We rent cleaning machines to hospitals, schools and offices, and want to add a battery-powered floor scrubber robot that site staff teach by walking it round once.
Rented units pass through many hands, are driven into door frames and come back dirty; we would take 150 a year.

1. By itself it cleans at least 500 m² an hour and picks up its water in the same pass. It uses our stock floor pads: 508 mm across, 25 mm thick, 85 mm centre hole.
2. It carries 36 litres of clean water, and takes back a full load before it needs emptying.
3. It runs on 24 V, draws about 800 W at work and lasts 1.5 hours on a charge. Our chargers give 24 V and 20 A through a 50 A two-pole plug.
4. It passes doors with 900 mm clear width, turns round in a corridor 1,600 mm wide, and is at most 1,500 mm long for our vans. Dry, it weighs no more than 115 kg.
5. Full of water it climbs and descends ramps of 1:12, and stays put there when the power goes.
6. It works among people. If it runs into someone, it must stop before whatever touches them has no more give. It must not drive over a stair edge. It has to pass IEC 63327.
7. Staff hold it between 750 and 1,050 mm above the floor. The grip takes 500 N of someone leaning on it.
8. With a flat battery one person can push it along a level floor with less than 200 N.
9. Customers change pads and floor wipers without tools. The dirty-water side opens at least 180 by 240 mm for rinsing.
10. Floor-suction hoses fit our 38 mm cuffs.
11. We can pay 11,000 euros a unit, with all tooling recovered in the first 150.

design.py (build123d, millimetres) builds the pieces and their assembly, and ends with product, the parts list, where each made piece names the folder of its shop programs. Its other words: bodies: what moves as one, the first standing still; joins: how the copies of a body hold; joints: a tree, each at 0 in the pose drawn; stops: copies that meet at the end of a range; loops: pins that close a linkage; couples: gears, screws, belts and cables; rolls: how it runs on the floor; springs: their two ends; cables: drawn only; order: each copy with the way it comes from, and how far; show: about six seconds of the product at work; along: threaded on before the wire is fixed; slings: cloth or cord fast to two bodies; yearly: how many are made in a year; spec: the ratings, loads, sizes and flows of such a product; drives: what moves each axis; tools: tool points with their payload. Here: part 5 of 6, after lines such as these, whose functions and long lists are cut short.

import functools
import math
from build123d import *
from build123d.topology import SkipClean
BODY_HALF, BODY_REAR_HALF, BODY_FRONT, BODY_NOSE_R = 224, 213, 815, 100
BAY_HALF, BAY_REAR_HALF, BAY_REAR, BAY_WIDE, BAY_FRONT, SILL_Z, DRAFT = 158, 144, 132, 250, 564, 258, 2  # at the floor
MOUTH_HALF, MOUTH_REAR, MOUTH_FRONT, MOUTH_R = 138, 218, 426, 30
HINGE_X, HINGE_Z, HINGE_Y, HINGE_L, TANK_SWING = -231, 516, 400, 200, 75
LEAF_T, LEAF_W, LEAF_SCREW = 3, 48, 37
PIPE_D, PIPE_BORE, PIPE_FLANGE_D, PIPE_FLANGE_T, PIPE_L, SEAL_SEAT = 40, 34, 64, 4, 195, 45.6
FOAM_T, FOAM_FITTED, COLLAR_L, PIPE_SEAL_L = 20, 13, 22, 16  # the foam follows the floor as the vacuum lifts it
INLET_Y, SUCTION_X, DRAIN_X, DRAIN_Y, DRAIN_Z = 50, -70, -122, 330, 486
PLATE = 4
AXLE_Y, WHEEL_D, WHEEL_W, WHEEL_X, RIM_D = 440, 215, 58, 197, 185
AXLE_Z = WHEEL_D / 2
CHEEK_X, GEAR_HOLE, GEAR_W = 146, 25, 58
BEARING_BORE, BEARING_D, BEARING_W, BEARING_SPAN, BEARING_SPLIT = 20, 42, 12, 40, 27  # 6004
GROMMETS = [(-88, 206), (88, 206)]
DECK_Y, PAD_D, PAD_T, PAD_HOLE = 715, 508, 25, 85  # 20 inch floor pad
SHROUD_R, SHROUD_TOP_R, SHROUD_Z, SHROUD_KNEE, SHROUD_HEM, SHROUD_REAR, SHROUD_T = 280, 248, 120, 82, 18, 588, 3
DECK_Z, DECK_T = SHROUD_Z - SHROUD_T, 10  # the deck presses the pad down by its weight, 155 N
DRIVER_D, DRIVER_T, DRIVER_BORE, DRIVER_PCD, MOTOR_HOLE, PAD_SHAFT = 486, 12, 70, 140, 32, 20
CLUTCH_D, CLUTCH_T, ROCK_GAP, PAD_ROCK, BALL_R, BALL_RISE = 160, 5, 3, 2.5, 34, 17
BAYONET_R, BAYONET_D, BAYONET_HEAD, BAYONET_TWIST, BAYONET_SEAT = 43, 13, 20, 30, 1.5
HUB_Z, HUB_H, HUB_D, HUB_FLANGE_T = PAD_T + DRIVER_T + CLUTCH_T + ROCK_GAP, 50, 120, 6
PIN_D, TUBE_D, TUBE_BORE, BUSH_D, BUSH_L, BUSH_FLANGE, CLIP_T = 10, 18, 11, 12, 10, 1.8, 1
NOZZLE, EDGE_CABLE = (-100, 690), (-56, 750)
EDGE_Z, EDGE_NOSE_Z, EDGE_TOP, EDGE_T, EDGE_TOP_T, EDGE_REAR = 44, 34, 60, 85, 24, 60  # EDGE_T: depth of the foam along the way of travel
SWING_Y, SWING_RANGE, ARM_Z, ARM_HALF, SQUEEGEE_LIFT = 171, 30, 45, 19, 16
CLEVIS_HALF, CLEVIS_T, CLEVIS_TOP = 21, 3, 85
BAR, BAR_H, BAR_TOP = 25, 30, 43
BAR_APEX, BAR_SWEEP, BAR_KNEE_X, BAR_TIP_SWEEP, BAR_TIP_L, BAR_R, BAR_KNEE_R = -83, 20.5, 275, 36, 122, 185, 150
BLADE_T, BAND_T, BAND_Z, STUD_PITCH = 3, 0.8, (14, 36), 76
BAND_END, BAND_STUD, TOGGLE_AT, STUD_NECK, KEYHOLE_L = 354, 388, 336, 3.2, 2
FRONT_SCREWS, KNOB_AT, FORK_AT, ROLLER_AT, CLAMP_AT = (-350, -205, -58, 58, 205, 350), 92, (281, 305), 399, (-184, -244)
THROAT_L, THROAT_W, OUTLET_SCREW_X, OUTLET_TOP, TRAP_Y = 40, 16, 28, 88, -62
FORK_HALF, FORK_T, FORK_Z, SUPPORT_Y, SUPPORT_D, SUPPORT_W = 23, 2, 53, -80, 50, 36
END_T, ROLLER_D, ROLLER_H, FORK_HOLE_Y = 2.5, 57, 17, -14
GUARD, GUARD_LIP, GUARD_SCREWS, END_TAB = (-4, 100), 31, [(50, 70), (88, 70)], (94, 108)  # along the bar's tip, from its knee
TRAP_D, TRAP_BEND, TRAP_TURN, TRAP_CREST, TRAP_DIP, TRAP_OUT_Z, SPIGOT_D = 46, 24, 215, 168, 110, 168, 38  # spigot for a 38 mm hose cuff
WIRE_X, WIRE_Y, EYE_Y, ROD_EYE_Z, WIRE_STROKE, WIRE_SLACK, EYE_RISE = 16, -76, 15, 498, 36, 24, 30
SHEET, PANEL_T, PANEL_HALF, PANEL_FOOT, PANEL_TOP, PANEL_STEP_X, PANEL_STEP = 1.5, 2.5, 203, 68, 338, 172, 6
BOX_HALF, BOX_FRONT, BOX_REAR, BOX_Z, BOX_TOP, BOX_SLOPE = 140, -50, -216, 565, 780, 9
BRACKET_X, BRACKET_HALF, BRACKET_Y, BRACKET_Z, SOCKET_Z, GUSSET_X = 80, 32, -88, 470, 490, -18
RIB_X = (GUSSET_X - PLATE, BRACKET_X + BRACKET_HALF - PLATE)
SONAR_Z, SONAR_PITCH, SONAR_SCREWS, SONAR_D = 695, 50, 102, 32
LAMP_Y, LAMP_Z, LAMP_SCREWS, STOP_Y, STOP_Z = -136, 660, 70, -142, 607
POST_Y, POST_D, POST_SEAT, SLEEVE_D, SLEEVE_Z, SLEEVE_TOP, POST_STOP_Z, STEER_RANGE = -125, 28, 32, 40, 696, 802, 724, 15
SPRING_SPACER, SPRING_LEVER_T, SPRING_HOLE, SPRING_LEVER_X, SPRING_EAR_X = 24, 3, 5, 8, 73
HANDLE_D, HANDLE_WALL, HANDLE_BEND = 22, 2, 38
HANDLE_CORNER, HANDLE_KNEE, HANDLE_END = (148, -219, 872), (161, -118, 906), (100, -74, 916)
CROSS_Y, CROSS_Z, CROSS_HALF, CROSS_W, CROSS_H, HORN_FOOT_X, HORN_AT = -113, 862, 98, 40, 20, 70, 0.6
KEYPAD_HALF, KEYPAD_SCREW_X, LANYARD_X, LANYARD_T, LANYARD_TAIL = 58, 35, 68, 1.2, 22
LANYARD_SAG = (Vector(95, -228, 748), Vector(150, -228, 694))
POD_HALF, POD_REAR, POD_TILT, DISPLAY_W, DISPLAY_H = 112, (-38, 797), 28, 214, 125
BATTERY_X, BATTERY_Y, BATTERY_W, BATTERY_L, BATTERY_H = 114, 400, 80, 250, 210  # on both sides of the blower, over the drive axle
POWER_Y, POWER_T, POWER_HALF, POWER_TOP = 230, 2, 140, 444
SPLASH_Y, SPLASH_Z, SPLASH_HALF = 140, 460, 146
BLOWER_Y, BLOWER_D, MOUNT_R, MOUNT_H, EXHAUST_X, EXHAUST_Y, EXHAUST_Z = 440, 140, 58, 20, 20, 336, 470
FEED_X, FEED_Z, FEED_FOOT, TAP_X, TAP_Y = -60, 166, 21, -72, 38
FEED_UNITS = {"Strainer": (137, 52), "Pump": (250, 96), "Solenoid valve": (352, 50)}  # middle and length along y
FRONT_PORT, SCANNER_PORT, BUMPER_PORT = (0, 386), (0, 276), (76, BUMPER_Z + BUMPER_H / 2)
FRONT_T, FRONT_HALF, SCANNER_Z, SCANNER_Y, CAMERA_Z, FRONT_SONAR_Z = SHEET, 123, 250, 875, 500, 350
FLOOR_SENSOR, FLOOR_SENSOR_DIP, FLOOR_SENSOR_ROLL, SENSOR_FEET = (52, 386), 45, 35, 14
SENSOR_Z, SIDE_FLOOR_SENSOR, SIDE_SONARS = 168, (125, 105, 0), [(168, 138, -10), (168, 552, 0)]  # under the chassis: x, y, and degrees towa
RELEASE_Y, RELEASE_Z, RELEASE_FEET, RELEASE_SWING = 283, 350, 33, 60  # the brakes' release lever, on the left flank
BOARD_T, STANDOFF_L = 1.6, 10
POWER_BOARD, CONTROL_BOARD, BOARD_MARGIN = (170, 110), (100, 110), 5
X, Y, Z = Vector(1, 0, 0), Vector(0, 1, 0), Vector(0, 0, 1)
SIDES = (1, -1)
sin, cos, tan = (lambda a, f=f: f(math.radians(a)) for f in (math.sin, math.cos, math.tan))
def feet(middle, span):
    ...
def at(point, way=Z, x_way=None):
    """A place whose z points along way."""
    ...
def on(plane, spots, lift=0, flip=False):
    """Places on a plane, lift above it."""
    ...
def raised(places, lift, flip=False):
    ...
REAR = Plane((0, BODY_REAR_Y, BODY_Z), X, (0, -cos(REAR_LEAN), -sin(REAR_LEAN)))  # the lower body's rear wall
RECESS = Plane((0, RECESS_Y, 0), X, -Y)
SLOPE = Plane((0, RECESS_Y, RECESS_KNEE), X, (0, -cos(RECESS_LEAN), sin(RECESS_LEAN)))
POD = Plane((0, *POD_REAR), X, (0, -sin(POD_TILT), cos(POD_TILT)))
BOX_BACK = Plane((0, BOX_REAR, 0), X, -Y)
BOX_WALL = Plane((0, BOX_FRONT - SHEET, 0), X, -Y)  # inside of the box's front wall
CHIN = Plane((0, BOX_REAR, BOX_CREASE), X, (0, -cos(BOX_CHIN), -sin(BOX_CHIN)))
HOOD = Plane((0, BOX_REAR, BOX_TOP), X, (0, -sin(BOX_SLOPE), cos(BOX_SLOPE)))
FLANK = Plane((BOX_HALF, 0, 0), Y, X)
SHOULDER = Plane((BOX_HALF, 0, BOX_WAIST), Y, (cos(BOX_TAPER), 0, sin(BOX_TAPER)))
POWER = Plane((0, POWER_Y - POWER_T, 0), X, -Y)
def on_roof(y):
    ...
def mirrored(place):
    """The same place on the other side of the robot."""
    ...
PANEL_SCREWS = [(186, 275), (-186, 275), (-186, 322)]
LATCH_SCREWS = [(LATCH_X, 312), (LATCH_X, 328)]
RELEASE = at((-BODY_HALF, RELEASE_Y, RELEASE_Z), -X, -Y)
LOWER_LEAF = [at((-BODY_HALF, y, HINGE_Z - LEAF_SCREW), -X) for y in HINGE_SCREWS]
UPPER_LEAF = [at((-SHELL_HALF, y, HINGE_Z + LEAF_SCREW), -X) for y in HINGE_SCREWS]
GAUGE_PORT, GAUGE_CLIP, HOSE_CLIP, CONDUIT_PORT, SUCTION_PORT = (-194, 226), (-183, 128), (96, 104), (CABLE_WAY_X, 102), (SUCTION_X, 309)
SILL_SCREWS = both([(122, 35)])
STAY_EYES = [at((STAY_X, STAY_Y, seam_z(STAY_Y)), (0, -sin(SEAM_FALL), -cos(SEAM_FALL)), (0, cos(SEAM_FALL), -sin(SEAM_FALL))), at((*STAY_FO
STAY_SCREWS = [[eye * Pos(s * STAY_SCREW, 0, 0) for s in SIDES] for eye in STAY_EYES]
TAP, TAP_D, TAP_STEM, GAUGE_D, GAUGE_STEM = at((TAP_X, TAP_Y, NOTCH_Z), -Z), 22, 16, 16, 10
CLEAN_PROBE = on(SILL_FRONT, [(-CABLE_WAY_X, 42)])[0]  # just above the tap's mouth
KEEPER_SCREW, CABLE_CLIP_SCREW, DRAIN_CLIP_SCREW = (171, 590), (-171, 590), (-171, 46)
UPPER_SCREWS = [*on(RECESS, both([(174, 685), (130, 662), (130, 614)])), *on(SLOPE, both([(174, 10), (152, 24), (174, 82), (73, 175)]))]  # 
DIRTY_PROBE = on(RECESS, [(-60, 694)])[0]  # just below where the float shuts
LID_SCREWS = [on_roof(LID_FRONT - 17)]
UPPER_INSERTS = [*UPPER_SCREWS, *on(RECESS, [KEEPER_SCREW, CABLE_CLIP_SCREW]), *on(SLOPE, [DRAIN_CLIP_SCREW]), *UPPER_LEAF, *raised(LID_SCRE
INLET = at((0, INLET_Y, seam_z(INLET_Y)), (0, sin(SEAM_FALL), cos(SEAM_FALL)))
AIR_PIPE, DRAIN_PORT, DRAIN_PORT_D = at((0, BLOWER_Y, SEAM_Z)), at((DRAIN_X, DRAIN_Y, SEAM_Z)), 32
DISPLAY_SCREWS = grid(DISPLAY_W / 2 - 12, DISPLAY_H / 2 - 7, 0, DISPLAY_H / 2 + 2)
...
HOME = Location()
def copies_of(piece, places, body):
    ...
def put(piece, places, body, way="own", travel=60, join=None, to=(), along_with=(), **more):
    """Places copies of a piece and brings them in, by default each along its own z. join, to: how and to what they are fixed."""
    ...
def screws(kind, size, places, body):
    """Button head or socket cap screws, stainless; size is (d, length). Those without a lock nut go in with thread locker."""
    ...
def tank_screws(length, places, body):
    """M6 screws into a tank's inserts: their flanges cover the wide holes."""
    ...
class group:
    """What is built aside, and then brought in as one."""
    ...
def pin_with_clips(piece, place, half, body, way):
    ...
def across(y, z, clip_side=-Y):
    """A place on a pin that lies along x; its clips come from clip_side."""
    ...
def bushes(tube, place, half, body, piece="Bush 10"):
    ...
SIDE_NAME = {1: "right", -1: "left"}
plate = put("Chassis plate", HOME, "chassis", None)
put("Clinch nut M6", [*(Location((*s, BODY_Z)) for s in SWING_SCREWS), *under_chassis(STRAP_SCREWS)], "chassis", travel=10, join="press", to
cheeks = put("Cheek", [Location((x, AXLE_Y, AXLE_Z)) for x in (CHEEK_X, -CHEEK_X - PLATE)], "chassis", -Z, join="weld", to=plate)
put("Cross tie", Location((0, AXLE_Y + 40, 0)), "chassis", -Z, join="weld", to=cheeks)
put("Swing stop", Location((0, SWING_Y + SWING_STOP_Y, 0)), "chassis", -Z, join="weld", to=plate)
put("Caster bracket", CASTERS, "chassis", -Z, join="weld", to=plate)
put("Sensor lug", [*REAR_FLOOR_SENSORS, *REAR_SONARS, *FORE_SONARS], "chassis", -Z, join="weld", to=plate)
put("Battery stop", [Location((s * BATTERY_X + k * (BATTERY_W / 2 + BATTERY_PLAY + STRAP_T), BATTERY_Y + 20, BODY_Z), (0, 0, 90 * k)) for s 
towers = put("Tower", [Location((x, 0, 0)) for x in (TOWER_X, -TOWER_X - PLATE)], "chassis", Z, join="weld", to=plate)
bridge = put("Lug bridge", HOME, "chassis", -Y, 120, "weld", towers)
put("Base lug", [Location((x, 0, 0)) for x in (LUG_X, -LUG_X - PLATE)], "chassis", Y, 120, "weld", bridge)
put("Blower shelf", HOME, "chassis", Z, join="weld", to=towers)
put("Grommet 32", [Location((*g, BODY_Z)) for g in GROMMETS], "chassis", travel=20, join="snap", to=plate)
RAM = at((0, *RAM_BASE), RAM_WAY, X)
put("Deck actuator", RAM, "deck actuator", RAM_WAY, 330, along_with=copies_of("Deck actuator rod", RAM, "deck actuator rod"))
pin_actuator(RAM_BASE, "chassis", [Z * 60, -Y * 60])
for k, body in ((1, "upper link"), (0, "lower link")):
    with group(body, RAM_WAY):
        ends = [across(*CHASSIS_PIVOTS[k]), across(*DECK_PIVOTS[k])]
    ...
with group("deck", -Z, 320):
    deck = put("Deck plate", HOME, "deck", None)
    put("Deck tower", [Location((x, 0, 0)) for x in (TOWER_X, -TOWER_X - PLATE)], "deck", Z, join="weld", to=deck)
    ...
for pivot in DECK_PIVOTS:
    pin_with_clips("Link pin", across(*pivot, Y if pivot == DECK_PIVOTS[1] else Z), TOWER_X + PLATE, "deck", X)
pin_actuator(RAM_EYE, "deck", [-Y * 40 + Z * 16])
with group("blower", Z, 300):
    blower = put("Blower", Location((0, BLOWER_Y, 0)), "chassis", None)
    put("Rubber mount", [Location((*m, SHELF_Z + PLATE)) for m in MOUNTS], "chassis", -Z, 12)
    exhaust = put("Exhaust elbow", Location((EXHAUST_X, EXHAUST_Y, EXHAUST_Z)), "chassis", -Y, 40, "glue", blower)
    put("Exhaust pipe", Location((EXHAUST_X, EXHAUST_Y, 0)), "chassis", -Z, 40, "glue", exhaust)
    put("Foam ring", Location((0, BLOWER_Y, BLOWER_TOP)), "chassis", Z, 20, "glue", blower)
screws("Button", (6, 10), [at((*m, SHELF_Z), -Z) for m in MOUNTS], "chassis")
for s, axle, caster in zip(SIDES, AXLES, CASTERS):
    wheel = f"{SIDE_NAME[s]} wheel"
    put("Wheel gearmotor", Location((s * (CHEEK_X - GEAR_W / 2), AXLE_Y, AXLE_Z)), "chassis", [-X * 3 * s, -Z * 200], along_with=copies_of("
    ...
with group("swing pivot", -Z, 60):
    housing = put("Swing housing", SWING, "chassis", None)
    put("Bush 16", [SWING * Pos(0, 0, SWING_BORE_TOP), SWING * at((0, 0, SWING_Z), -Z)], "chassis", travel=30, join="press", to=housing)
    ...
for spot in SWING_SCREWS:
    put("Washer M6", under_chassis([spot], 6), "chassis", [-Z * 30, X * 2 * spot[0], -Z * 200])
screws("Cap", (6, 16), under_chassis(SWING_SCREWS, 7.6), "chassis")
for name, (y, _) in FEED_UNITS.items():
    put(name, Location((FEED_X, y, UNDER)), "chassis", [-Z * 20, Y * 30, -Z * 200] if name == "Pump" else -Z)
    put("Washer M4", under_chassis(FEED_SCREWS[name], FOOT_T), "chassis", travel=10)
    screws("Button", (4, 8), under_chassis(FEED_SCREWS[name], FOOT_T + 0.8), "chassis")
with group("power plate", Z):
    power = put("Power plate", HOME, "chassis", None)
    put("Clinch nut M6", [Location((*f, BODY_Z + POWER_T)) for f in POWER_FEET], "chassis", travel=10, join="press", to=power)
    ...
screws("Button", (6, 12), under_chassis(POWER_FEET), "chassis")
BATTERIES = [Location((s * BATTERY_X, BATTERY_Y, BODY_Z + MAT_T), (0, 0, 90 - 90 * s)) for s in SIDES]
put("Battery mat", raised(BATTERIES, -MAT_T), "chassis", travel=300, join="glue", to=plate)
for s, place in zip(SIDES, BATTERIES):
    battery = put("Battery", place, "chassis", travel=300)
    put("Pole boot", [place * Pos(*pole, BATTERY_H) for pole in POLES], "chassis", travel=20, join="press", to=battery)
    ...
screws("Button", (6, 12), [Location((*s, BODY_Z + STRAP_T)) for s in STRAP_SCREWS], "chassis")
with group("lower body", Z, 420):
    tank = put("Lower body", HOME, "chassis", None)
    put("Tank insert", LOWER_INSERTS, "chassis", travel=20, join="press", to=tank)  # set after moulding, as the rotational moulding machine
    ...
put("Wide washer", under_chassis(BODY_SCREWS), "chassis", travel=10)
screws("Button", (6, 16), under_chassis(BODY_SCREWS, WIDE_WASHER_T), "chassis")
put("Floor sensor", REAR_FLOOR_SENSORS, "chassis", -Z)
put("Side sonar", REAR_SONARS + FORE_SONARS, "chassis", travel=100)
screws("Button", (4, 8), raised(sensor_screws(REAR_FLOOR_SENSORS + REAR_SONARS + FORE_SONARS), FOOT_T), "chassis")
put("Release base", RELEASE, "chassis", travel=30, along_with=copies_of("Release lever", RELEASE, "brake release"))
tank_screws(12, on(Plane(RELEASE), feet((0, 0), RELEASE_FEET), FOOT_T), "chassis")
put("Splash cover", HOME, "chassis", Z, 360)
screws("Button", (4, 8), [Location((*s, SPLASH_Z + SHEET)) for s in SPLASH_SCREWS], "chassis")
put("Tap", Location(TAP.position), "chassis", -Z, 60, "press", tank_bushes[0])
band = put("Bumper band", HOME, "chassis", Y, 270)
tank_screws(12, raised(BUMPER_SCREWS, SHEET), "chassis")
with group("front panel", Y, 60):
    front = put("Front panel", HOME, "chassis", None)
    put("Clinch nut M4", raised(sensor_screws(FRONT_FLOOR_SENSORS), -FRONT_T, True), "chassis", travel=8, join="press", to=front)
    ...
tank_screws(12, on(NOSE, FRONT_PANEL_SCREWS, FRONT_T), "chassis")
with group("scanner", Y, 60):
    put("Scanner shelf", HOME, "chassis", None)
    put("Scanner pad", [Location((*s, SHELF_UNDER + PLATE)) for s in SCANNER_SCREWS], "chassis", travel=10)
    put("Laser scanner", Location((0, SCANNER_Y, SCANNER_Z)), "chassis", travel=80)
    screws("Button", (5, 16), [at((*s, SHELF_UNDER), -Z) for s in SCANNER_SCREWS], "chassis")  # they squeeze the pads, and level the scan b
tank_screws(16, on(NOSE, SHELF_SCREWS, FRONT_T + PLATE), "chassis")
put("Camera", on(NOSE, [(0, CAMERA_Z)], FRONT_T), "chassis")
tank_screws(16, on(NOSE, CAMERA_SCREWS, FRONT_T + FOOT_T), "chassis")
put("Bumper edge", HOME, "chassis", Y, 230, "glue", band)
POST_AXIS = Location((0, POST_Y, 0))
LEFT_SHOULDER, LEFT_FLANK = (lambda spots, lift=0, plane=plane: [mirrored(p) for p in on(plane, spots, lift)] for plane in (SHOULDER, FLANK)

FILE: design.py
with group("rear box", -Y, 120):
    base = put("Box base", HOME, "chassis", None)
    put("Clinch nut M4", [*on(CHIN, COVER_SCREWS, -2 * SHEET, True), *(Location((*s, BOX_Z + SHEET)) for s in RAM_SCREWS)], "chassis", travel=8, join="press", to=base)
    put("Standoff", on(BOX_WALL, board_holes(CONTROL_BOARD, CONTROL_BOARD_AT), -SHEET), "chassis", Y, 14, "press", base)
    sides = [put(f"{SIDE_NAME[s].title()} box side", HOME, "chassis", X * s, 40, "weld", base) for s in SIDES]
    put("Clinch nut M6", raised(LEFT_SHOULDER([RING_AT]), -SHEET, True), "chassis", travel=10, join="press", to=sides[1])
    put("Clinch nut M3", on(SHOULDER, PLATE_SCREWS, -SHEET, True), "chassis", travel=8, join="press", to=sides[0])
    spine = put("Box spine", HOME, "chassis", Z, 260, "weld", base)
    bulkhead = put("Post bulkhead", HOME, "chassis", Z, 90, "weld", [base, spine])
    hood = put("Box hood", HOME, "chassis", Z, 60, "weld", [*sides, base])
    sleeve = put("Post sleeve", POST_AXIS, "chassis", Z, 130, "weld", [hood, bulkhead])
    bracket = put("Box bracket", HOME, "chassis", -Z, 40, "weld", base)
    gusset = put("Gusset", HOME, "chassis", -Z, 40, "weld", base)
    panel = put("Lower panel", HOME, "chassis", Y, 40, "weld", [bracket, gusset])
    rail, sill = (put(name, HOME, "chassis", Y, 60, "weld", panel) for name in ("Panel rail", "Sill plate"))
    ribs = put("Panel rib", [Location((x, 0, 0)) for x in RIB_X], "chassis", -REAR.z_dir, 70, "weld", panel)
    JOINS.extend([rib, other, "weld"] for rib in ribs for other in (rail, sill))
    put("Clinch nut M5", on(REAR, [HOSE_CLIP], 0, True), "chassis", travel=10, join="press", to=panel)
    put("Grommet 22", on(Plane.XY.offset(BOX_Z + SHEET), [HARNESS_HOLE]), "chassis", travel=10, join="snap", to=base)
    put("Grommet 22", on(BOX_WALL, [TANK_CABLE_HOLE]), "chassis", travel=10, join="snap", to=base)
    put("Grommet 10", on(HOOD, [KEYPAD_CABLE_HOLE]), "chassis", travel=10, join="snap", to=hood)
    put("Bush 28", POST_AXIS * Pos(0, 0, SLEEVE_TOP), "chassis", travel=20, join="press", to=sleeve)
    put("Bush 28", POST_AXIS * at((0, 0, SLEEVE_Z), -Z), "chassis", [-Z * 18, -Y * 130], join="press", to=sleeve)
    put("Control board", on(BOX_WALL, [CONTROL_BOARD_AT], STANDOFF_L - SHEET), "chassis", [-Y * 12, -X * 3, -Y * 160])
    screws("Button", (3, 6), on(BOX_WALL, board_holes(CONTROL_BOARD, CONTROL_BOARD_AT), STANDOFF_L - SHEET + BOARD_T), "chassis")
    put("Post collar", POST_AXIS * Pos(0, 0, SLEEVE_TOP + BUSH_FLANGE), "chassis", travel=20)
    with group("handlebar", Z, 130):
        crossbar = put("Crossbar", Location((0, CROSS_Y, CROSS_Z)), "handlebar", None)
        put("Crossbar cap", [at((s * (CROSS_HALF - CROSS_H / 2), CROSS_Y, CROSS_Z), (s, 0, -1)) for s in SIDES], "handlebar", travel=20, join="weld", to=crossbar)
        put("Post", POST_AXIS, "handlebar", -Z, 20, "weld", crossbar)
        with group("bow", Z, 40):
            bar = put("Handlebar", HOME, "handlebar", None)
            for s in SIDES:
                frame, _, (_, along) = horn_frame(s)
                put(f"{SIDE_NAME[s].title()} horn", frame.location, "handlebar", frame.origin - frame.from_local_coords(X - along * along.X), 20, "weld", [bar, crossbar])
        put("Tube plug", HANDLE_ENDS, "handlebar", travel=16, join="press", to=bar)
        with group("switch housing", Z, 60):
            case = put("Switch housing", HOME, "handlebar", None)
            put("Insert M4", [at((x, KEYPAD_Y, z), Y) for x, z in feet((0, CROSS_Z), KEYPAD_SCREW_X)], "handlebar", travel=12, join="press", to=case)
            put("Keypad", KEYPAD.location, "handlebar", travel=10, join="glue", to=case)
        screws("Cap", (4, 50), [at((x, KEYPAD_Y + CROSS_W, z), Y) for x, z in feet((0, CROSS_Z), KEYPAD_SCREW_X)], "handlebar")
        put("Lanyard loop", at((LANYARD_X, *HANDLE_CORNER[1:]), X, Y), "handlebar", None, join="tie", to=bar, in_place="tied")
    STEER_ARM = at((0, POST_Y - POST_D / 2, POST_STOP_Z), -Y)
    steer_stop = put("Stop spacer", STEER_ARM, "handlebar", travel=30)
    put("Spring lever", raised([STEER_ARM], SPRING_SPACER), "handlebar", [-Y * 10, -Z * 14, -Y * 60])
    screws("Cap", (10, 45), raised([STEER_ARM], SPRING_SPACER + SPRING_LEVER_T), "handlebar")
    centring = put("Centring spring", [at((s * SPRING_START, SPRING_Y, SPRING_Z), X * s, Y * -s) for s in SIDES], "chassis", -Y, 70)  # stretched, and hooked in at both ends
    SENSOR_AT = POST_AXIS * Pos(0, 0, SLEEVE_Z)
    put("Magnet screw", raised([SENSOR_AT], 0, True), "handlebar", [-Z * 16, -Y * 130])
    put("Steering sensor", SENSOR_AT, "chassis", [-Z * 18, -Y * 130])
    screws("Cap", (4, 10), SENSOR_AT * at((0, -SENSOR_BOSS, SENSOR_SCREW_Z), -Y), "chassis")  # into the sleeve's wall; the control board is taught the centre
    WIRE_RAM_AT = Location((WIRE_X, WIRE_Y, BOX_Z))
    put("Wire actuator", WIRE_RAM_AT, "chassis", -Z, 160, along_with=copies_of("Wire actuator rod", WIRE_RAM_AT, "wire rod"))
    screws("Button", (4, 8), [at((*s, BOX_Z - 3), -Z) for s in RAM_SCREWS], "chassis")
    put("Terminal block", raised(on(FLANK, [(TERMINAL_SCREWS[0][0], (TERMINAL_SCREWS[0][1] + TERMINAL_SCREWS[1][1]) / 2)]), -SHEET, True), "chassis", [-X * 10, -Y * 190])
    screws("Button", (4, 8), on(FLANK, TERMINAL_SCREWS), "chassis")
    put("Amber lamp", [*on(FLANK, [(LAMP_Y, LAMP_Z)]), *LEFT_FLANK([(LAMP_Y, LAMP_Z)])], "chassis", travel=20)
    screws("Button", (4, 8), raised([*on(FLANK, LAMP_FEET), *LEFT_FLANK(LAMP_FEET)], -SHEET, True), "chassis")
    put("Cover catch", [CATCH, at(mirrored(CATCH).position, -X, -CATCH.x_axis.direction)], "chassis", travel=20)
    screws("Button", (3, 6), raised([*CATCH_SCREWS, *map(mirrored, CATCH_SCREWS)], -SHEET, True), "chassis")
    put("Switch plate", SHOULDER.location, "chassis", travel=10)
    screws("Button", (3, 6), on(SHOULDER, PLATE_SCREWS, SWITCH_PLATE_T), "chassis")
    for name, (y, v, d) in SWITCHES.items():
        put(name, on(SHOULDER, [(y, v)], SWITCH_PLATE_T), "chassis", travel=45)
        put(f"Ring nut {d}", on(SHOULDER, [(y, v)], -SHEET, True), "chassis", [-SHOULDER.z_dir * (d + 14), -Z * v, -Y * 250])
    put("Stop plate", on(FLANK, [(STOP_Y, STOP_Z)]), "chassis", travel=10)
    put("Stop button", on(FLANK, [(STOP_Y, STOP_Z)], 1), "chassis", travel=55)
    put("Ring nut 22", on(FLANK, [(STOP_Y, STOP_Z)], -SHEET, True), "chassis", [-X * 50, Z * 40, -Y * 200])
    put("Hose ring", LEFT_SHOULDER([RING_AT])[0] * Rot(0, 0, 90), "chassis", travel=14)
    put("Computer", Location((*COMPUTER_AT, BOX_Z + SHEET)), "chassis", [Z * 36, -Y * 140])
    screws("Button", (4, 8), [at((*s, BOX_Z), -Z) for s in feet(COMPUTER_AT, COMPUTER_FEET)], "chassis")
    with group("box cover", [-Z * 9, -Y * 60]):
        cover = put("Box cover", HOME, "chassis", None)
        put("Cover tongue", HOME, "chassis", Y, 60, "weld", cover)
        put("Sonar", on(BOX_BACK, [(0, SONAR_Z)], -SHEET), "chassis", Y, 20)
        screws("Button", (4, 8), on(BOX_BACK, feet((0, SONAR_Z), SONAR_SCREWS / 2)), "chassis")
    screws("Button", (4, 8), on(CHIN, COVER_SCREWS), "chassis")
    put("Charge socket", at((BRACKET_X, BRACKET_Y, SOCKET_Z), -Y), "chassis", [Y * 18, -Z * 60, -Y * 120])
    screws("Button", (3, 10), [at((x, BRACKET_Y, z), -Y) for x, z in feet((BRACKET_X, SOCKET_Z), SOCKET_SCREW)], "chassis")
    gland = put("Grommet 28", on(REAR, [CONDUIT_PORT], PANEL_T), "chassis", travel=10, join="snap", to=panel)
    put("Conduit", HOME, "chassis", None, join="press", to=gland, in_place="threaded")
    with group("suction elbow", -REAR.z_dir, 40):
        elbow = put("Suction elbow", HOME, "chassis", None)
        put("Insert M4", on(REAR, ELBOW_SCREWS), "chassis", travel=12, join="press", to=elbow)
        put("Foam ring", ELBOW_TOP, "chassis", travel=10, join="glue", to=elbow)
    screws("Button", (4, 10), on(REAR, ELBOW_SCREWS, PANEL_T), "chassis")
    put("Hose clip", on(REAR, [(HOSE_CLIP[0] - 22, HOSE_CLIP[1])], PANEL_T), "chassis", travel=20)
    screws("Button", (5, 10), on(REAR, [HOSE_CLIP], PANEL_T + 3), "chassis")
tank_screws(12, on(REAR, PANEL_SCREWS, PANEL_T), "chassis")
tank_screws(16, [at((*s, SILL_Z + PLATE)) for s in SILL_SCREWS], "chassis")
put("Gauge clip", on(REAR, [GAUGE_CLIP], PANEL_T), "chassis", travel=20)

screws("Button", (6, 16), on(REAR, [GAUGE_CLIP], PANEL_T + 1.5), "chassis")
put("Gauge elbow", on(REAR, [GAUGE_PORT]), "chassis", travel=20, join="press", to=tank_bushes[1])

# Recovery tank
HINGE_AT = Location((HINGE_X, HINGE_Y, HINGE_Z))
with group("recovery tank", Z, 300):
    shell = put("Upper shell", HOME, "tank", None)
    put("Tank insert", UPPER_INSERTS, "tank", travel=20, join="press", to=shell)
    put("Level probe", DIRTY_PROBE, "tank", travel=40, join="press", to=put("Tank bush 16", DIRTY_PROBE, "tank", travel=14, join="snap", to=shell))
    stay_eyes.append(put("Pad eye", STAY_EYES[0], "tank", travel=20))
    tank_screws(12, raised(STAY_SCREWS[0], 2), "tank")
    flanges = put("Pipe flange", [INLET, AIR_PIPE], "tank", "back", 20, "weld", shell)  # hot-air welded
    pipes = put("Standpipe", [INLET, AIR_PIPE], "tank", "back", PIPE_L + 10, "weld", flanges)
    drain = put("Drain elbow", DRAIN_PORT, "tank", -Z, 20, "weld", shell)
    put("Hose clamp", at((DRAIN_X, DRAIN_Y - 40, DRAIN_Z), Y, X), "tank", -Y, 40, "clamp", "Drain hose-1")  # hung on the spigot, and drawn tight once the hose is on
    SPOUT = INLET * Pos(0, 0, PIPE_L)
    with group("spout", [INLET.z_axis.direction * (SPOUT_COLLAR + 2), Y * 175, Z * 300]):
        spout = put("Inlet spout", SPOUT, "tank", None)
        put("Pipe seal", SPOUT * Pos(0, 0, -SPOUT_COLLAR), "tank", "back", 20, "press", [spout, pipes[0]])
    with group("float", [Z * 24, -Y * 70, Z * 300]):
        CAGE = AIR_PIPE * Location((0, 0, PIPE_L), (0, 0, 180))
        cage = put("Float cage", CAGE, "tank", None)
        put("Pipe seal", CAGE * Pos(0, 0, -COLLAR_L), "tank", "back", 20, "press", [cage, pipes[1]])
        put("Float ball", CAGE * Pos(0, FLOAT_REACH, 2 - FLOAT_DROP + FLOAT_D / 2), "tank", -Z)
        screws("Cap", (4, 55), CAGE * at((24, FLOAT_REACH, -FLOAT_DROP), X), "tank")
        put("Lock nut M4", CAGE * at((-24, FLOAT_REACH, -FLOAT_DROP), -X), "tank", travel=12)
    put("Debris basket", SPOUT, "tank", travel=300, join="rests", to=spout)
    with group("lid", [on_roof(MOUTH_REAR).y_axis.direction * 14, Z * 60]):
        lid = put("Lid", HOME, "tank", None)
        put("Lid seal", HOME, "tank", -Z, 30, "glue", lid)
        put("Lid hook", HOME, "tank", -Z, 30, "glue", lid)
        put("Lid grip", HOME, "tank", Z, 30, "glue", lid)
    put("Sealing washer", LID_SCREWS, "tank", travel=10)
    put("Thumb screw", raised(LID_SCREWS, 1.7), "tank", travel=24)
    with group("upper panel", -Y, 200):
        upper = put("Upper panel", HOME, "tank", None)
        with group("pod", SLOPE.z_dir, 30):
            pod = put("Display pod", HOME, "tank", None, join="weld", to=upper)
            put("Clinch nut M4", on(POD, DISPLAY_SCREWS, -SHEET, True), "tank", travel=8, join="press", to=pod)
    tank_screws(12, raised(UPPER_SCREWS, SHEET), "tank")
    put("Antenna", Location((POD_HALF, *ANTENNA)), "tank", [X * 6.2, -Y * 60])
    put("Ring nut 10", at((POD_HALF - SHEET, *ANTENNA), -X), "tank", travel=14)
    put("Display", POD.location, "tank", travel=30, along_with=copies_of("Display glass", POD.location, "tank"))
    screws("Button", (4, 10), on(POD, DISPLAY_SCREWS, 6), "tank")
    put("Gauge clip", on(RECESS, [CABLE_CLIP_SCREW], SHEET)[0] * Rot(0, 0, 180), "tank", travel=30)  # grips the cables that cross the hinge
    screws("Button", (6, 12), on(RECESS, [CABLE_CLIP_SCREW], SHEET + 1.5), "tank")
    put("Latch keeper", HOME, "tank", -Y, 20, along_with=copies_of("Keeper roller", at((KEEPER_X, *KEEPER_PIN), X), "tank"))
    tank_screws(12, on(RECESS, [KEEPER_SCREW], SHEET + 2), "tank")
    clip = put("Drain clip", on(SLOPE, [DRAIN_CLIP_SCREW], SHEET), "tank", travel=20)
    put("Button M6x16", on(SLOPE, [DRAIN_CLIP_SCREW], SHEET + 4), "tank", travel=90)
put("Lower leaf", HINGE_AT, "chassis", -X, 30, along_with=copies_of("Upper leaf", HINGE_AT, "tank"))
tank_screws(12, raised(LOWER_LEAF, LEAF_T), "chassis")
tank_screws(12, raised(UPPER_LEAF, LEAF_T), "tank")
put("Stay cord", HOME, "chassis", None, join="tie", to=stay_eyes, in_place="tied")
cap = put("Drain cap", DRAIN_END, "tank", DRAIN_END.y_axis.direction, 50, "snap", clip)
put("Drain hose", HOME, "tank", None, join="press", to=[drain, cap], in_place="threaded")
put("Latch base", HOME, "chassis", -Y, 30, along_with=copies_of("Latch lever", HOME, "latch"))
screws("Button", (6, 16), on(REAR, LATCH_SCREWS, PANEL_T + 3), "chassis")

# Squeegee
with group("arm", -Y, 100):
    arm = put("Arm", HOME, "squeegee", None)
    tube = put("Arm tube", across(SWING_Y, ARM_Z), "squeegee", Y, 20, "weld", arm)
    bushes(tube, across(SWING_Y, ARM_Z), ARM_TUBE_HALF, "squeegee")
    put("Lift eye", Location((0, EYE_Y, BAR_TOP + PLATE)), "squeegee", travel=16)
    put("Lock nut M6", at((0, EYE_Y, BAR_TOP), -Z), "squeegee", travel=14)
pin_with_clips("Arm pin", across(SWING_Y, ARM_Z), CLEVIS_HALF + CLEVIS_T, "arm pin", [X * 62, -Z * 200])
with group("squeegee", -Y, 250):
    bar = put("Squeegee bar", HOME, "squeegee", None)
    put("Stud", bar_face(STUDS, -1, -8.5), "squeegee", travel=14, join="press", to=bar)
    put("Band stud", bar_face([-BAND_STUD, BAND_STUD], -1), "squeegee", travel=14, join="press", to=bar)
    put("End seal", END_SEALS, "squeegee", travel=16)
    put("Front blade", HOME, "squeegee", Y, 40)
    put("Front band", HOME, "squeegee", Y, 40)
    put("Blade screw", bar_face(FRONT_SCREWS, 1, BLADE_T + BAND_T), "squeegee", travel=16)
    put("Rear blade", HOME, "squeegee", -Y, 40)
    TOGGLE = bar_face([TOGGLE_AT], -1, BLADE_T + BAND_T)[0]
    with group("rear band", [TOGGLE.x_axis.direction * KEYHOLE_L, TOGGLE.z_axis.direction * 4, -Y * 40]):
        band = put("Rear band", HOME, "squeegee", None)
        put("Toggle latch", TOGGLE, "squeegee", travel=15, join="weld", to=band)  # spot-welded
    put("Blade guard", CLAMP.location, "squeegee", travel=20)
    screws("Cap", (6, 16), bar_top(CLAMP_AT, BAR_TOP + END_T), "squeegee")
    for s in SIDES:
        side = SIDE_NAME[s]
        put("Spacer 10", bar_top([s * a for a in FORK_AT]), "squeegee", travel=20)
        put("Spacer 12", bar_top([s * ROLLER_AT]), "squeegee", travel=20)
        put(f"{side.title()} fork", HOME, "squeegee", travel=50)
        put(f"{side.title()} end bracket", HOME, "squeegee", travel=60)
        on_guard = [place if s > 0 else mirrored(place) for place in on(GUARD_FACE, GUARD_SCREWS)]
        screws("Button", (4, 8), on_guard, "squeegee")
        put("Lock nut M4", raised(on_guard, -END_T, True), "squeegee", travel=10)
        screws("Cap", (6, 30), bar_top([s * a for a in FORK_AT], END_Z + END_T), "squeegee")
        put("Roller sleeve", bar_top([s * ROLLER_AT], END_Z + END_T), "squeegee", travel=20)
        put("Guide roller", bar_top([s * ROLLER_AT], END_Z + END_T + 0.5), f"{side} roller", travel=25)
        put("Washer M6", bar_top([s * ROLLER_AT], END_Z + END_T + 14), "squeegee", travel=10)
        screws("Button", (6, 55), bar_top([s * ROLLER_AT], END_Z + END_T + 15.6), "squeegee")
        hub = at((s * BAR_KNEE_X, SUPPORT_Y, SUPPORT_D / 2), X * s)
        with group(f"{side} support wheel", -Z, 60):
            put("Support wheel", hub, f"{side} support wheel", None)
            put("Wheel sleeve", hub * Pos(0, 0, FORK_T - FORK_HALF), "squeegee", travel=50)
        screws("Button", (6, 55), hub * Pos(0, 0, FORK_HALF), "squeegee")
        put("Lock nut M6", raised([hub], -FORK_HALF, True), "squeegee", travel=14)
    outlet = put("Outlet", HOME, "squeegee", travel=20)
    screws("Cap", (5, 55), bar_top(OUTLET_SCREWS, OUTLET_TOP), "squeegee")
    seal = put("Pipe seal", Location((0, TRAP_Y, OUTLET_TOP - PIPE_SEAL_L)), "squeegee", travel=30, join="press", to=outlet)
    trap = put("Trap", Location((0, TRAP_Y, 0), (0, 0, TRAP_TURN)), "squeegee", travel=30, join="press", to=seal)
for s in SIDES:
    put("Knob", bar_top([s * KNOB_AT], BAR_TOP + PLATE), "squeegee", [Z * 30, X * s * 400])
cuffs = [put("Trap cuff", Location(trap_spot(4 * TRAP_BEND, TRAP_OUT_Z)), "squeegee", travel=30, join="press", to=trap), put("Port cuff", PORT, "chassis", travel=30, join="press", to=elbow)]
put("Suction hose", HOME, "chassis", None, join="press", to=cuffs, in_place="threaded")
HOOK_AT = Location((WIRE_X, WIRE_Y, ROD_EYE_Z - 3.2))
put("Snap hook", HOOK_AT, "wire rod", None, join="linked", to="Wire actuator rod-1", in_place="opened")
put("Lanyard buckle", at(LANYARD_SAG[0] * 0.8 + LANYARD_SAG[1] * 0.2, LANYARD_SAG[1] - LANYARD_SAG[0]), "chassis", -Y, 30)

# Pad driver: with the deck up it slides in under the shroud, and is lifted and twisted onto the hub by hand
with group("pad driver", [-Z * DECK_RISE, Y * 600], turn={"at": [0, DECK_Y, 0], "axis": [0, 0, 1], "angle": BAYONET_TWIST}):
    driver = put("Pad driver", PAD_AXIS * Pos(0, 0, PAD_T), "pad driver", None)
    put("Insert M6", [PAD_AXIS * Pos(*s, PAD_T + DRIVER_T) for s in DRIVER_SCREWS], "pad driver", travel=16, join="press", to=driver)
    put("Pad grip", PAD_AXIS * Pos(0, 0, PAD_T - 2), "pad driver", -Z, 20, "glue", driver)
    clutch = put("Clutch plate", PAD_AXIS, "pad driver")
    put("Washer M6", [PAD_AXIS * Pos(*s, HUB_Z - ROCK_GAP) for s in DRIVER_SCREWS], "pad driver", travel=10)
    screws("Button", (6, 16), [PAD_AXIS * Pos(*s, HUB_Z - ROCK_GAP + 1.6) for s in DRIVER_SCREWS], "pad driver")
    put("Pad", PAD_AXIS, "pad driver", -Z)
    put("Pad clip", PAD_AXIS, "pad driver", -Z, 30, "snap", clutch)


# ---------------------------------------------------------------- cables, wire and small hoses
CABLES = []
RED, LEAD, GREY, CLEAR_HOSE = "#b02020 rubber", "black rubber", "#77797d rubber", "clear"


def run(d, *corners):
    """Stations along straights with rounded corners. A body's name among the corners holds for those after it."""
    bodies, points, body = [], [], "chassis"
    for c in corners:
        if isinstance(c, str):
            body = c
        else:
            bodies.append(body)
            points.append(Vector(c))
    ways = [(b - a).normalized() for a, b in zip(points, points[1:])]
    spread = [0, *(tan(a.get_angle(b) / 2) for a, b in zip(ways, ways[1:])), 0]
    fits = [(b - a).length / (m + n or 1) for a, b, m, n in zip(points, points[1:], spread, spread[1:])]
    stations = [(bodies[0], points[0], ways[0])]
    for k in range(1, len(ways)):
        leg = spread[k] * min(7 * d, fits[k - 1], fits[k])
        stations += [(bodies[k], points[k] - ways[k - 1] * leg, ways[k - 1]), (bodies[k], points[k] + ways[k] * leg, ways[k])]
    return [*stations, (bodies[-1], points[-1], ways[-1])]


def lay(d, finish, stations):
    kept = [s for s, following in zip(stations, stations[1:]) if (s[1] - following[1]).length > 1] + stations[-1:]
    CABLES.append({"d": d, "finish": finish, "through": [[b, [round(c, 1) for c in p], [round(c, 3) for c in w]] for b, p, w in kept]})


def cable(d, finish, *corners):
    lay(d, finish, run(d, *corners))


def through_conduit(d, finish, offset, before, after):
    """A cable that lies at an offset in the conduit, from its top to the battery bay."""
    inside, side = [], X
    for k in range(11):
        way = CONDUIT_ROUTE % (k / 10)
        side = (side - way * side.dot(way)).normalized()
        inside.append(("chassis", CONDUIT_ROUTE @ (k / 10) + side * offset[0] + side.cross(way) * offset[1], way))
    (_, first, _), (_, last, way) = inside[0], inside[-1]
    lay(d, finish, run(d, *before, first + Z * 22, first) + inside + run(d, last, last + way * 30, *after))


def plug(plane, middle, spot, out, shift=0):
    """Where a cable leaves a board, and the first corner on its way."""
    start = plane.from_local_coords((middle[0] + spot[0] + shift, middle[1] + spot[1], STANDOFF_L + BOARD_T))
    return start, start + plane.z_dir * out


def power_plug(name, out, shift=0):
    return plug(POWER.offset(-POWER_T), POWER_BOARD_AT, POWER_PLUGS[name], out, shift)


def control_plug(name, out=26):
    return plug(BOX_WALL.offset(-SHEET), CONTROL_BOARD_AT, CONTROL_PLUGS[name], out)


def stud(middle, shift, high, out):
    """The last corner before a stud on the power plate, and the stud."""
    return [POWER.from_local_coords((middle[0] + shift, middle[1], h)) for h in (high + out, high)]


def tags(place, depth, out=12):
    return [(place * Pos(0, 0, -h)).position for h in (depth + 6 + out, depth + 6)]


# Supply rails
#   24 V always: two 12 V batteries in series, 60 A fuse; charged at 20 A through the red socket and a 30 A fuse. By a 4 A fuse
#     beside the main one it reaches the key switch, and nothing else: with the key out no current flows.
#   24 V keyed, 2.7 A: both boards; the safety relay, and by this the contactor's coil and both brakes; the computer, and by this the display, scanner and camera.
#   24 V drives: behind the contactor; 45 A, 85 A for seconds, on M5 studs of the power board, whose blade fuses guard each
#     branch: pad 30 A, blower 20 A, each wheel driver 15 A (all on 30 A plugs); both actuators, pump and valve 3 A.
#   12 V 0.01 A for the gate driver and 5 V 0.15 A for logic and small sensors: regulators on the boards.
# Stopping
#   The safety relay alone feeds the contactor's coil and the safe-torque-off input of each wheel driver, from which its brake is fed:
#     a coasting pad motor can hold up neither. Key, stop button, tether switch, either safety edge, the brakes' release lever or the
#     charger's plug (by its pilot contacts) drops it, and with it every drive; the brakes close. Only the reset button brings it back.
#   While the yellow button is held the relay mutes both edges and can be reset, and the robot only backs off, at 0.1 m/s.
#   The release lever opens both brakes without power, and the robot can be pushed.
#   By itself the robot drives at 0.33 m/s at most, and stops in 56 mm; it goes faster only with a hand on the keypad.
#   From a fall of 0.5 degrees a tilt sensor on the power board sets the wheel drivers to 0.2 m/s; if it falls silent, that limit holds.
#     It feels a ramp only once the drive wheels are on it, so the computer sets 0.2 m/s before each ramp of the taught route.
#   The brakes give 10.5 N m a wheel, 12.4 with the gears' friction, and the drivers hold braking and reversing to 10 N m:
#     with the deck up the casters lift at 14.4 N m when empty and 14.9 when full, or on a slope of 11 degrees.
# Loads
#   Wheel motors, 5 A and 15 A peak, with brake and encoder: a driver each, fed and told by the power board; 7 mm hybrid cables.
#   Pad motor, 17 A and 42 A peak, and blower, 12.5 A: MOSFETs of the power board, each with a shunt that limits the soft start
#     and shows a snagged pad or a shut air way; twin cables of 4 and 2.5 mm2.
#   Deck actuator: bridge of the power board. Pump and valve: its small MOSFETs.
#   Front sonar, the four floor sensors, the clean tank's level probe and the safety relay's state: inputs of the power board.
#   The four side sonars hang on its bus; one lead on each side runs from floor sensor to sonar to sonar.
#   Squeegee actuator: bridge of the control board, fed from behind the contactor. Amber lamps and green lamp: its transistors.
#   Buttons, by the terminal block; keypad, steering sensor, rear sonar and the recovery tank's level probe: its inputs.
#   The harness in the conduit joins the boards: 24 V always, return, RS-485 pair, 24 V for the actuator, and 24 V back from the key.
#   Small plugs: JST PH for 5 V sensors and the drivers' bus, VH for the actuators, XH for the rest; on a board, those that fit each other have one pin-out.
PLUS, MINUS, *LINK = ((place * Pos(*POLES[k], BATTERY_H + POLE_H)).position for place, k in zip(BATTERIES * 2, (1, 0, 0, 1)))
OVER, LANE, TUNNEL_WAY = 452, 396, 345  # heights at which cables cross the power plate, pass the blower and run through the tunnel


def before_plate(x, z, out):
    return POWER.from_local_coords((x, z, out))


def relay(x, row, out):
    """The last corner before a terminal of the safety relay, in its upper (1) or lower (-1) row, and the terminal."""
    return stud((RELAY_AT[0], RELAY_AT[1] + row * 24), x, RELAY_H, out)


def to_the_front(side, k, out=60):
    """The k-th cable on a side: over the power plate, between blower and tower, and past the pad motor."""
    x, z = side * (56 + 6 * k), LANE - 12 + 6 * k
    return [before_plate(x, OVER, out), (x, 275, OVER), (side * 60, 340, z), (side * 60, 530, z), (side * 68, 600, TUNNEL_WAY + 6 * k), (side * 68, 740, TUNNEL_WAY + 6 * k)]


cable(7, RED, PLUS, (PLUS.X, PLUS.Y, OVER), before_plate(128, OVER, 68), *stud(FUSE_AT, 20, 28, 36))
cable(7, LEAD, LINK[0], LINK[0] + Z * 30, (0, 556, LINK[0].Z + 30), LINK[1] + Z * 30, LINK[1])
cable(7, RED, *stud(FUSE_AT, -20, 28, 38)[::-1], *stud(CONTACTOR_AT, -13, 38, 28))
cable(7, RED, *stud(CONTACTOR_AT, 13, 38, 36)[::-1], *power_plug("supply", 64)[::-1])
cable(7, LEAD, MINUS, (MINUS.X, MINUS.Y, OVER), before_plate(MINUS.X, OVER, 72), *power_plug("return", 62)[::-1])
cable(5, RED, *stud(FUSE_AT, -20, 28, 17)[::-1], *stud(LOGIC_FUSE_AT, -20, 28, 17))
cable(3, RED, *stud(LOGIC_FUSE_AT, 20, 28, 22)[::-1], *power_plug("logic", 40)[::-1])
cable(4, GREY, *power_plug("safety relay", 54), *relay(-6, 1, 20))
cable(3, GREY, *relay(14, 1, 18)[::-1], before_plate(52, 400, 50), before_plate(52, CONTACTOR_AT[1], 14), before_plate(CONTACTOR_AT[0] - 24, CONTACTOR_AT[1] + 12, 14))
for s, (x, z) in zip(SIDES, WHEEL_DRIVERS):
    cable(6, LEAD, *power_plug(f"{SIDE_NAME[s]} driver", 46), *stud((x, z + 33), -s * 5, 17, 39))
    cable(3, GREY, *power_plug(f"{SIDE_NAME[s]} bus", 32), *stud((x, z + 33), s * 6, 17, 25))
    cable(7, LEAD, before_plate(s * 92, z - 36, 14), (s * 92, GROMMETS[0][1] + 6, 150), (s * 101, AXLE_Y + MOTOR_END, 150))
    cable(3, RED, *relay(s * 15, -1, 14)[::-1], *stud((x, z - 33), -s * 6, 17, 42))  # torque off and brake
cable(9, LEAD, *power_plug("pad", 42), before_plate(42, OVER, 52), (42, 270, OVER), (52, 315, LANE), (52, 540, LANE), (40, 600, 350), "deck", (16, 632, 280), (16, DECK_Y - 42, 280))
cable(7, LEAD, *power_plug("blower", 36), before_plate(-44, OVER, 46), (-44, 280, OVER), (-30, 340, 400), (-30, BLOWER_Y - 30, 400))
cable(5, LEAD, *power_plug("deck lift", 34), before_plate(50, OVER, 40), (50, 290, OVER), (50, 380, 270), "deck actuator", *((RAM * Pos(31, h, 30)).position for h in (62, 17)))
PUMP_END, VALVE_END = (FEED_UNITS[name][0] - FEED_UNITS[name][1] / 2 + 12 for name in ("Pump", "Solenoid valve"))
cable(3, GREY, *power_plug("pump", 28), (-82, 190, 222), (-82, 198, 205), (-82, 198, 172), (-72, PUMP_END, 172))
cable(3, GREY, *power_plug("valve", 28), (-87, 190, 222), (-87, 198, 205), (-87, 198, 174), (-82, VALVE_END - 36, 174), (-72, VALVE_END - 14, 176), (-72, VALVE_END, 176))
cable(3, GREY, *power_plug("clean level", 48), before_plate(-20, 262, 56), *((CLEAN_PROBE * Pos(0, 0, PROBE_HEAD + h)).position for h in (14, 0)))
cable(4, GREY, *power_plug("front sonar", 48), *to_the_front(-1, 1), (-40, 776, FRONT_SONAR_Z), (-40, BODY_FRONT - 16, FRONT_SONAR_Z))


def behind(place, shift=0, out=20):
    """The last corner before the back of a sensor under the chassis, and the back."""
    return [(place * Pos(shift, 0, -h)).position for h in (out, 0)]


for s, floor, rear, fore in zip(SIDES, REAR_FLOOR_SENSORS, REAR_SONARS, FORE_SONARS):
    x, z = s * FLOOR_SENSOR[0], FLOOR_SENSOR[1]
    cable(3, GREY, *power_plug(f"{SIDE_NAME[s]} floor", 36), *to_the_front(s, 2, 46), (x, 780, z), (x, BODY_FRONT + FRONT_T, z))
    cable(4, GREY, *power_plug(f"{SIDE_NAME[s]} side", 42), (s * 95, 176, 250), (s * 95, 202, 214), (s * 95, 202, SENSOR_Z - 8), *behind(floor, -2 * s, 30))
    cable(3, GREY, *behind(floor, 2 * s)[::-1], (s * 105, 140, SENSOR_Z), *behind(rear, -2 * s, 30))
    cable(3, GREY, *behind(rear, 2 * s, 17)[::-1], (s * 154, 166, 178), (s * 154, 520, 178), *behind(fore, 0, 17))

# The release lever: a Bowden cable to each brake, and its switch in the stop loop
OUTLETS = [(RELEASE * Pos(u, -RELEASE_OUT, 7)).position for u in (-11, 0, 11)]
for s, start, low in zip(SIDES, OUTLETS, (92, AXLE_Z - BRAKE_DROP)):
    seat = Vector(s * (CHEEK_X - GEAR_W / 2) - GEAR_W / 2, RELEASE_Y, AXLE_Z - BRAKE_DROP)
    cable(5, LEAD, start, (start.X, start.Y, low), *([(0, start.Y, low), seat - X * 40] if s > 0 else []), seat)
    cable(1.5, BRIGHT, seat, seat + X * (GEAR_W / 2 - 3))
cable(3, GREY, OUTLETS[2], (OUTLETS[2].X, OUTLETS[2].Y, 172), (-170, 245, 172), (-78, 245, 172), (-78, 207, 172), (-78, 207, 212), (-60, 166, 218), *relay(-7, -1, 20))
cable(4, GREY, *relay(-14, 1, 22)[::-1], *to_the_front(-1, 0, 68), (-BUMPER_PORT[0], 780, TUNNEL_WAY), (-BUMPER_PORT[0], 780, BUMPER_PORT[1]), (-BUMPER_PORT[0], BODY_FRONT + SHEET, BUMPER_PORT[1]))
cable(3, GREY, "deck", (0, DECK_Y + SHROUD_R, EDGE_Z), (0, DECK_Y + 262, EDGE_Z), (0, DECK_Y + 258, 92), (*EDGE_CABLE, 92), (*EDGE_CABLE, 160), (-70, 724, 210), "chassis", (-72, 756, 270), (-BUMPER_PORT[0], 780, 280))

# Through the conduit
BOX_WAY, SOCKET_BACK = 634, BRACKET_Y + 12


def down_the_box(dx, dy):
    x, y = HARNESS_HOLE[0] + dx, HARNESS_HOLE[1] + dy
    return [(x, y, BOX_WAY - 24), (x, y, BOX_Z - 22)]


def under_cover(dx, dz):
    """A place just inside the splash cover's notch."""
    return CONDUIT_PORT[0] + dx, SPLASH_Y + 16, 298 + dz


COMPUTER_SIDE = COMPUTER_AT[0] + 58
TERMINALS = Vector(BOX_HALF - SHEET - 18, TERMINAL_SCREWS[0][0], TERMINAL_SCREWS[0][1])
through_conduit(7, LEAD, (0, 5.6), [*control_plug("harness", 44), (HARNESS_HOLE[0], -112, BOX_WAY), *down_the_box(0, 3.6)], [under_cover(0, 2), *power_plug("harness", 36)[::-1]])
through_conduit(4.5, GREY, (-6, 0), [(COMPUTER_SIDE, -125, 586), (40, -125, 586), (70, -108, BOX_WAY - 20), *down_the_box(-4, -3.6)], [under_cover(-7, 0), *to_the_front(1, 0, 70), (50, 780, 310), (0, 780, SCANNER_PORT[1]), (0, 824, SCANNER_PORT[1]), (0, SCANNER_Y - 32, SCANNER_Z + 20)])
through_conduit(4, GREY, (6, 0), [(COMPUTER_SIDE, -135, 586), (46, -135, 586), (80, -108, BOX_WAY - 20), *down_the_box(4, -3.6)], [under_cover(7, 0), *to_the_front(1, 1, 70), (0, 780, FRONT_PORT[1]), (0, 832, FRONT_PORT[1]), (0, 832, CAMERA_Z - 14)])
through_conduit(4, RED, (0, -0.6), [TERMINALS + Z * 11, (HARNESS_HOLE[0] + 6.3, TERMINALS.Y, TERMINALS.Z + 11), *down_the_box(6.3, 1.6)], [under_cover(-2, -6), *relay(0, -1, 22)])  # stop loop, reset and muting
through_conduit(2, GREY, (6.2, 4.6), [(HARNESS_HOLE[0] + 6.2, SOCKET_BACK, SOCKET_Z + 5)], [under_cover(8, -6), *relay(7, -1, 22)])  # the charger's pilot
through_conduit(4.5, RED, (2.6, -5.6), [(HARNESS_HOLE[0] + 2.6, SOCKET_BACK, SOCKET_Z)], [under_cover(-12, -4), *stud(CHARGE_FUSE_AT, -20, 28, 22)])
cable(7, RED, *stud(CHARGE_FUSE_AT, 20, 28, 30)[::-1], *stud(FUSE_AT, -20, 28, 30))
through_conduit(4.5, LEAD, (-2.6, -5.6), [(HARNESS_HOLE[0] - 2.6, SOCKET_BACK, SOCKET_Z)], [under_cover(13, -4), *power_plug("return", 52, 4)[::-1]])

# In the box
cable(5, GREY, *control_plug("switches", 42), (70, -104, 650), (92, TERMINALS.Y, 650), TERMINALS + Z * 18)
for k, (y, v, d) in enumerate(SWITCHES.values()):
    start = TERMINALS + Z * (26 + 4 * k)
    cable(2.5, LEAD, start, start - X * (30 + 2 * k), *tags(on(SHOULDER, [(y, v)], SWITCH_PLATE_T)[0], 30 if d > 16 else 22))
cable(3, RED, TERMINALS + Z * 4, TERMINALS + Z * 4 - X * 42, *tags(on(FLANK, [(STOP_Y, STOP_Z)], 1)[0], 40, 16))
cable(3, LEAD, *control_plug("right lamp"), (-50, -160, 660), (90, -160, LAMP_Z), (110, LAMP_Y, LAMP_Z), (BOX_HALF, LAMP_Y, LAMP_Z))
cable(3, LEAD, *control_plug("left lamp"), (-112, LAMP_Y, LAMP_Z), (-BOX_HALF, LAMP_Y, LAMP_Z))
cable(4, LEAD, *control_plug("squeegee lift", 34), (-12, -96, 704), (WIRE_X - 10, WIRE_Y - 12.5, 702))
cable(3, GREY, *control_plug("steering"), (-56, POST_Y, SLEEVE_Z - 14), (-23, POST_Y, SLEEVE_Z - 14))
cable(4, GREY, *control_plug("sonar"), (-100, -150, 660), (-40, -176, SONAR_Z), (-40, BOX_REAR + SHEET + 16, SONAR_Z))
cable(5, LEAD, *control_plug("computer", 58), (-82, -119.6, BOX_Z + SHEET + COMPUTER_H - 2))
HOOD_HOLE = on(HOOD, [KEYPAD_CABLE_HOLE])[0]

cable(3, LEAD, *control_plug("keypad"), *((HOOD_HOLE * Pos(0, 0, h)).position for h in (-30, 16)), (-46, -130, 826), "handlebar", (-20, -158, 836), *(KEYPAD.from_local_coords((0, -24, h)) for h in (-36, 0)))

# Over the tank's hinge, with a loop for it to open
for d, k, up, first, last in (
    (5, -1, 0, [], [(-90, -8, 720), (-70, -14, 760), *(POD.from_local_coords((-50, 40, h)) for h in (-34, -14))]),
    (3, 1, 0, [], [(-90, -8, 720), (-60, -10, 748), (60, -6, ANTENNA[1]), (90, *ANTENNA), (POD_HALF - 6, *ANTENNA)]),
    (3, 0.3, 4, control_plug("dirty level"), [(-110, -30, 670), *((DIRTY_PROBE * Pos(0, 0, PROBE_HEAD + h)).position for h in (20, 0))]),
):
    x, z = TANK_CABLE_HOLE[0] + 3 * k, TANK_CABLE_HOLE[1] + up
    y, held = -24 + 4 * k, CABLE_CLIP_SCREW[0] + 17 + 2.6 * k
    cable(d, LEAD, *first, (x, COMPUTER_AT[1] + 40, z - 2), (x, y, z), (-30, y, 620 + up), (-30, y, 562 + up), (-100, y, 562 + up), "tank", (held, -8 - up, 562), (held, -8 - up, 630), *last)

# Water: tap, strainer, pump, valve, nozzle; and the level tube
BARBS = [Vector(FEED_X, y + s * (length / 2 - 2), FEED_Z) for y, length in FEED_UNITS.values() for s in (-1, 1)]
lay(10, CLEAR_HOSE, [("chassis", Vector(TAP_X, TAP_Y + TAP_BARB, FEED_Z), Y), ("chassis", BARBS[0], Y)])
cable(10, CLEAR_HOSE, *BARBS[1:3])
cable(10, CLEAR_HOSE, *BARBS[3:5])
cable(10, CLEAR_HOSE, BARBS[5], BARBS[5] + Y * 16, (-70, 440, 128), (-78, 530, 120), (-112, 575, 150), "deck", (NOZZLE[0], 630, DECK_Z + 13), (NOZZLE[0], NOZZLE[1] - 24, DECK_Z + 13))
GAUGE_END, GAUGE_HELD = (on(REAR, [spot], lift)[0].position for spot, lift in (((GAUGE_PORT[0] - 6, GAUGE_PORT[1] - 22), 13), ((GAUGE_CLIP[0] - 17, GAUGE_CLIP[1]), PANEL_T + 8.5)))
cable(13, CLEAR_HOSE, GAUGE_END, GAUGE_HELD - REAR.y_dir * 40, TAP.position + TAP_BRANCH[2] * 3 - TAP_BRANCH[1] * 2, TAP.position + TAP_BRANCH[2])

# The squeegee's lift wire, and the lanyard from the handlebar to the tether switch
cable(2, BRIGHT, "wire rod", HOOK_AT.position - Z * (HOOK_L + 34), "squeegee", (0, EYE_Y, BAR_TOP + PLATE + EYE_RISE + 9))
TETHER = on(SHOULDER, [SWITCHES["Tether switch"][:2]], 16)[0].position
for x, z in ((0, 0), (5, 12)):
    cable(5, "#d42a32 rubber", "handlebar", (LANYARD_X, HANDLE_CORNER[1], HANDLE_CORNER[2] - HANDLE_D / 2 - LANYARD_TAIL), (LANYARD_X + 2, -226, 815), "chassis", LANYARD_SAG[0] + (x, 0, z), LANYARD_SAG[1] + Z * z / 3, (172 + x, -170, 712), (172 + x, -125, 728), TETHER)


def placed(name, shape):
    return [place * shape for place in PLACES[name]]


if __name__ == "__main__":
    assembly = Compound(children=[
        *placed("Chassis plate", make_chassis_plate()),  # Chassis plate
        *placed("Clinch nut M6", make_clinch_nut(6)),  # Clinch nut M6
        *placed("Cheek", make_cheek()),  # Cheek
        *placed("Cross tie", make_cross_tie()),  # Cross tie
        *placed("Swing stop", make_swing_stop()),  # Swing stop
        *placed("Caster bracket", make_caster_bracket()),  # Caster bracket
        *placed("Sensor lug", make_sensor_lug()),  # Sensor lug
        *placed("Battery stop", make_battery_stop()),  # Battery stop
        *placed("Tower", make_tower()),  # Tower
        *placed("Lug bridge", make_lug_bridge()),  # Lug bridge
        *placed("Base lug", make_base_lug()),  # Base lug
        *placed("Blower shelf", make_blower_shelf()),  # Blower shelf
        *placed("Grommet 32", make_grommet(32, PLATE)),  # Grommet 32
        *placed("Deck actuator rod", make_deck_actuator_rod()),  # Deck actuator rod
        *placed("Deck actuator", make_deck_actuator()),  # Deck actuator
        *placed("Actuator spacer", make_turned(RAM_SPACER)),  # Actuator spacer
        *placed("Arm pin", make_turned(ARM_PIN)),  # Arm pin
        *placed("Clip 8", make_e_clip(8, 16, CLIP_T)),  # Clip 8
        *placed("Link bar", make_link_bar()),  # Link bar
        *placed("Link tube", make_turned(LINK_TUBE)),  # Link tube
        *placed("Bush 10", make_bush(PIN_D, BUSH_D, BUSH_L, 18)),  # Bush 10
        *placed("Link pin", make_turned(LINK_PIN)),  # Link pin
        *placed("Deck plate", make_deck_plate()),  # Deck plate
        *placed("Deck tower", make_deck_tower()),  # Deck tower
        *placed("Deck lug", make_deck_lug()),  # Deck lug
        *placed("Deck grommet", make_grommet(10, DECK_T)),  # Deck grommet
        *placed("Pad shaft", make_pad_shaft()),  # Pad shaft
        *placed("Pad gearmotor", make_pad_gearmotor()),  # Pad gearmotor
        *placed("Cap M8x20", make_screw("ISO4762", 8, 20)),  # Cap M8x20
        *placed("Key 6", make_key(6, 32)),  # Key 6
        *placed("Pad driver", make_pad_driver()),  # Pad driver
        *placed("Insert M6", make_insert(6, 12)),  # Insert M6
        *placed("Pad grip", make_pad_grip()),  # Pad grip
        *placed("Pad hub", make_pad_hub()),  # Pad hub
        *placed("Hub washer", make_tube(24, 8.4, 4)),  # Hub washer
        *placed("Clutch plate", make_clutch_plate()),  # Clutch plate
        *placed("Washer M6", make_tube(12, 6.4, 1.6)),  # Washer M6
        *placed("Cap M6x25", make_screw("ISO4762", 6, 25)),  # Cap M6x25
        *placed("Pad", make_pad()),  # Pad
        *placed("Pad clip", make_pad_clip()),  # Pad clip
        *placed("Shroud", make_shroud()),  # Shroud
        *placed("Shroud edge", make_shroud_edge()),  # Shroud edge
        *placed("Washer M5", make_tube(10, 5.3, 1)),  # Washer M5
        *placed("Button M5x12", make_screw("ISO7380", 5, 12)),  # Button M5x12
        *placed("Nozzle", make_nozzle()),  # Nozzle
        *placed("Blower", make_blower()),  # Blower
        *placed("Rubber mount", make_rubber_mount()),  # Rubber mount
        *placed("Exhaust elbow", make_exhaust_elbow()),  # Exhaust elbow
        *placed("Exhaust pipe", make_exhaust_pipe()),  # Exhaust pipe
        *placed("Foam ring", make_foam_ring()),  # Foam ring
        *placed("Button M6x10", make_screw("ISO7380", 6, 10)),  # Button M6x10
        *placed("Hollow shaft", make_hollow_shaft()),  # Hollow shaft
        *placed("Wheel gearmotor", make_wheel_gearmotor()),  # Wheel gearmotor
        *placed("Bearing housing", make_bearing_housing()),  # Bearing housing
        *placed("Lip seal", make_tube(SEAL_D, BEARING_BORE, SEAL_W)),  # Lip seal
        *placed("Wave washer", make_wave_washer()),  # Wave washer
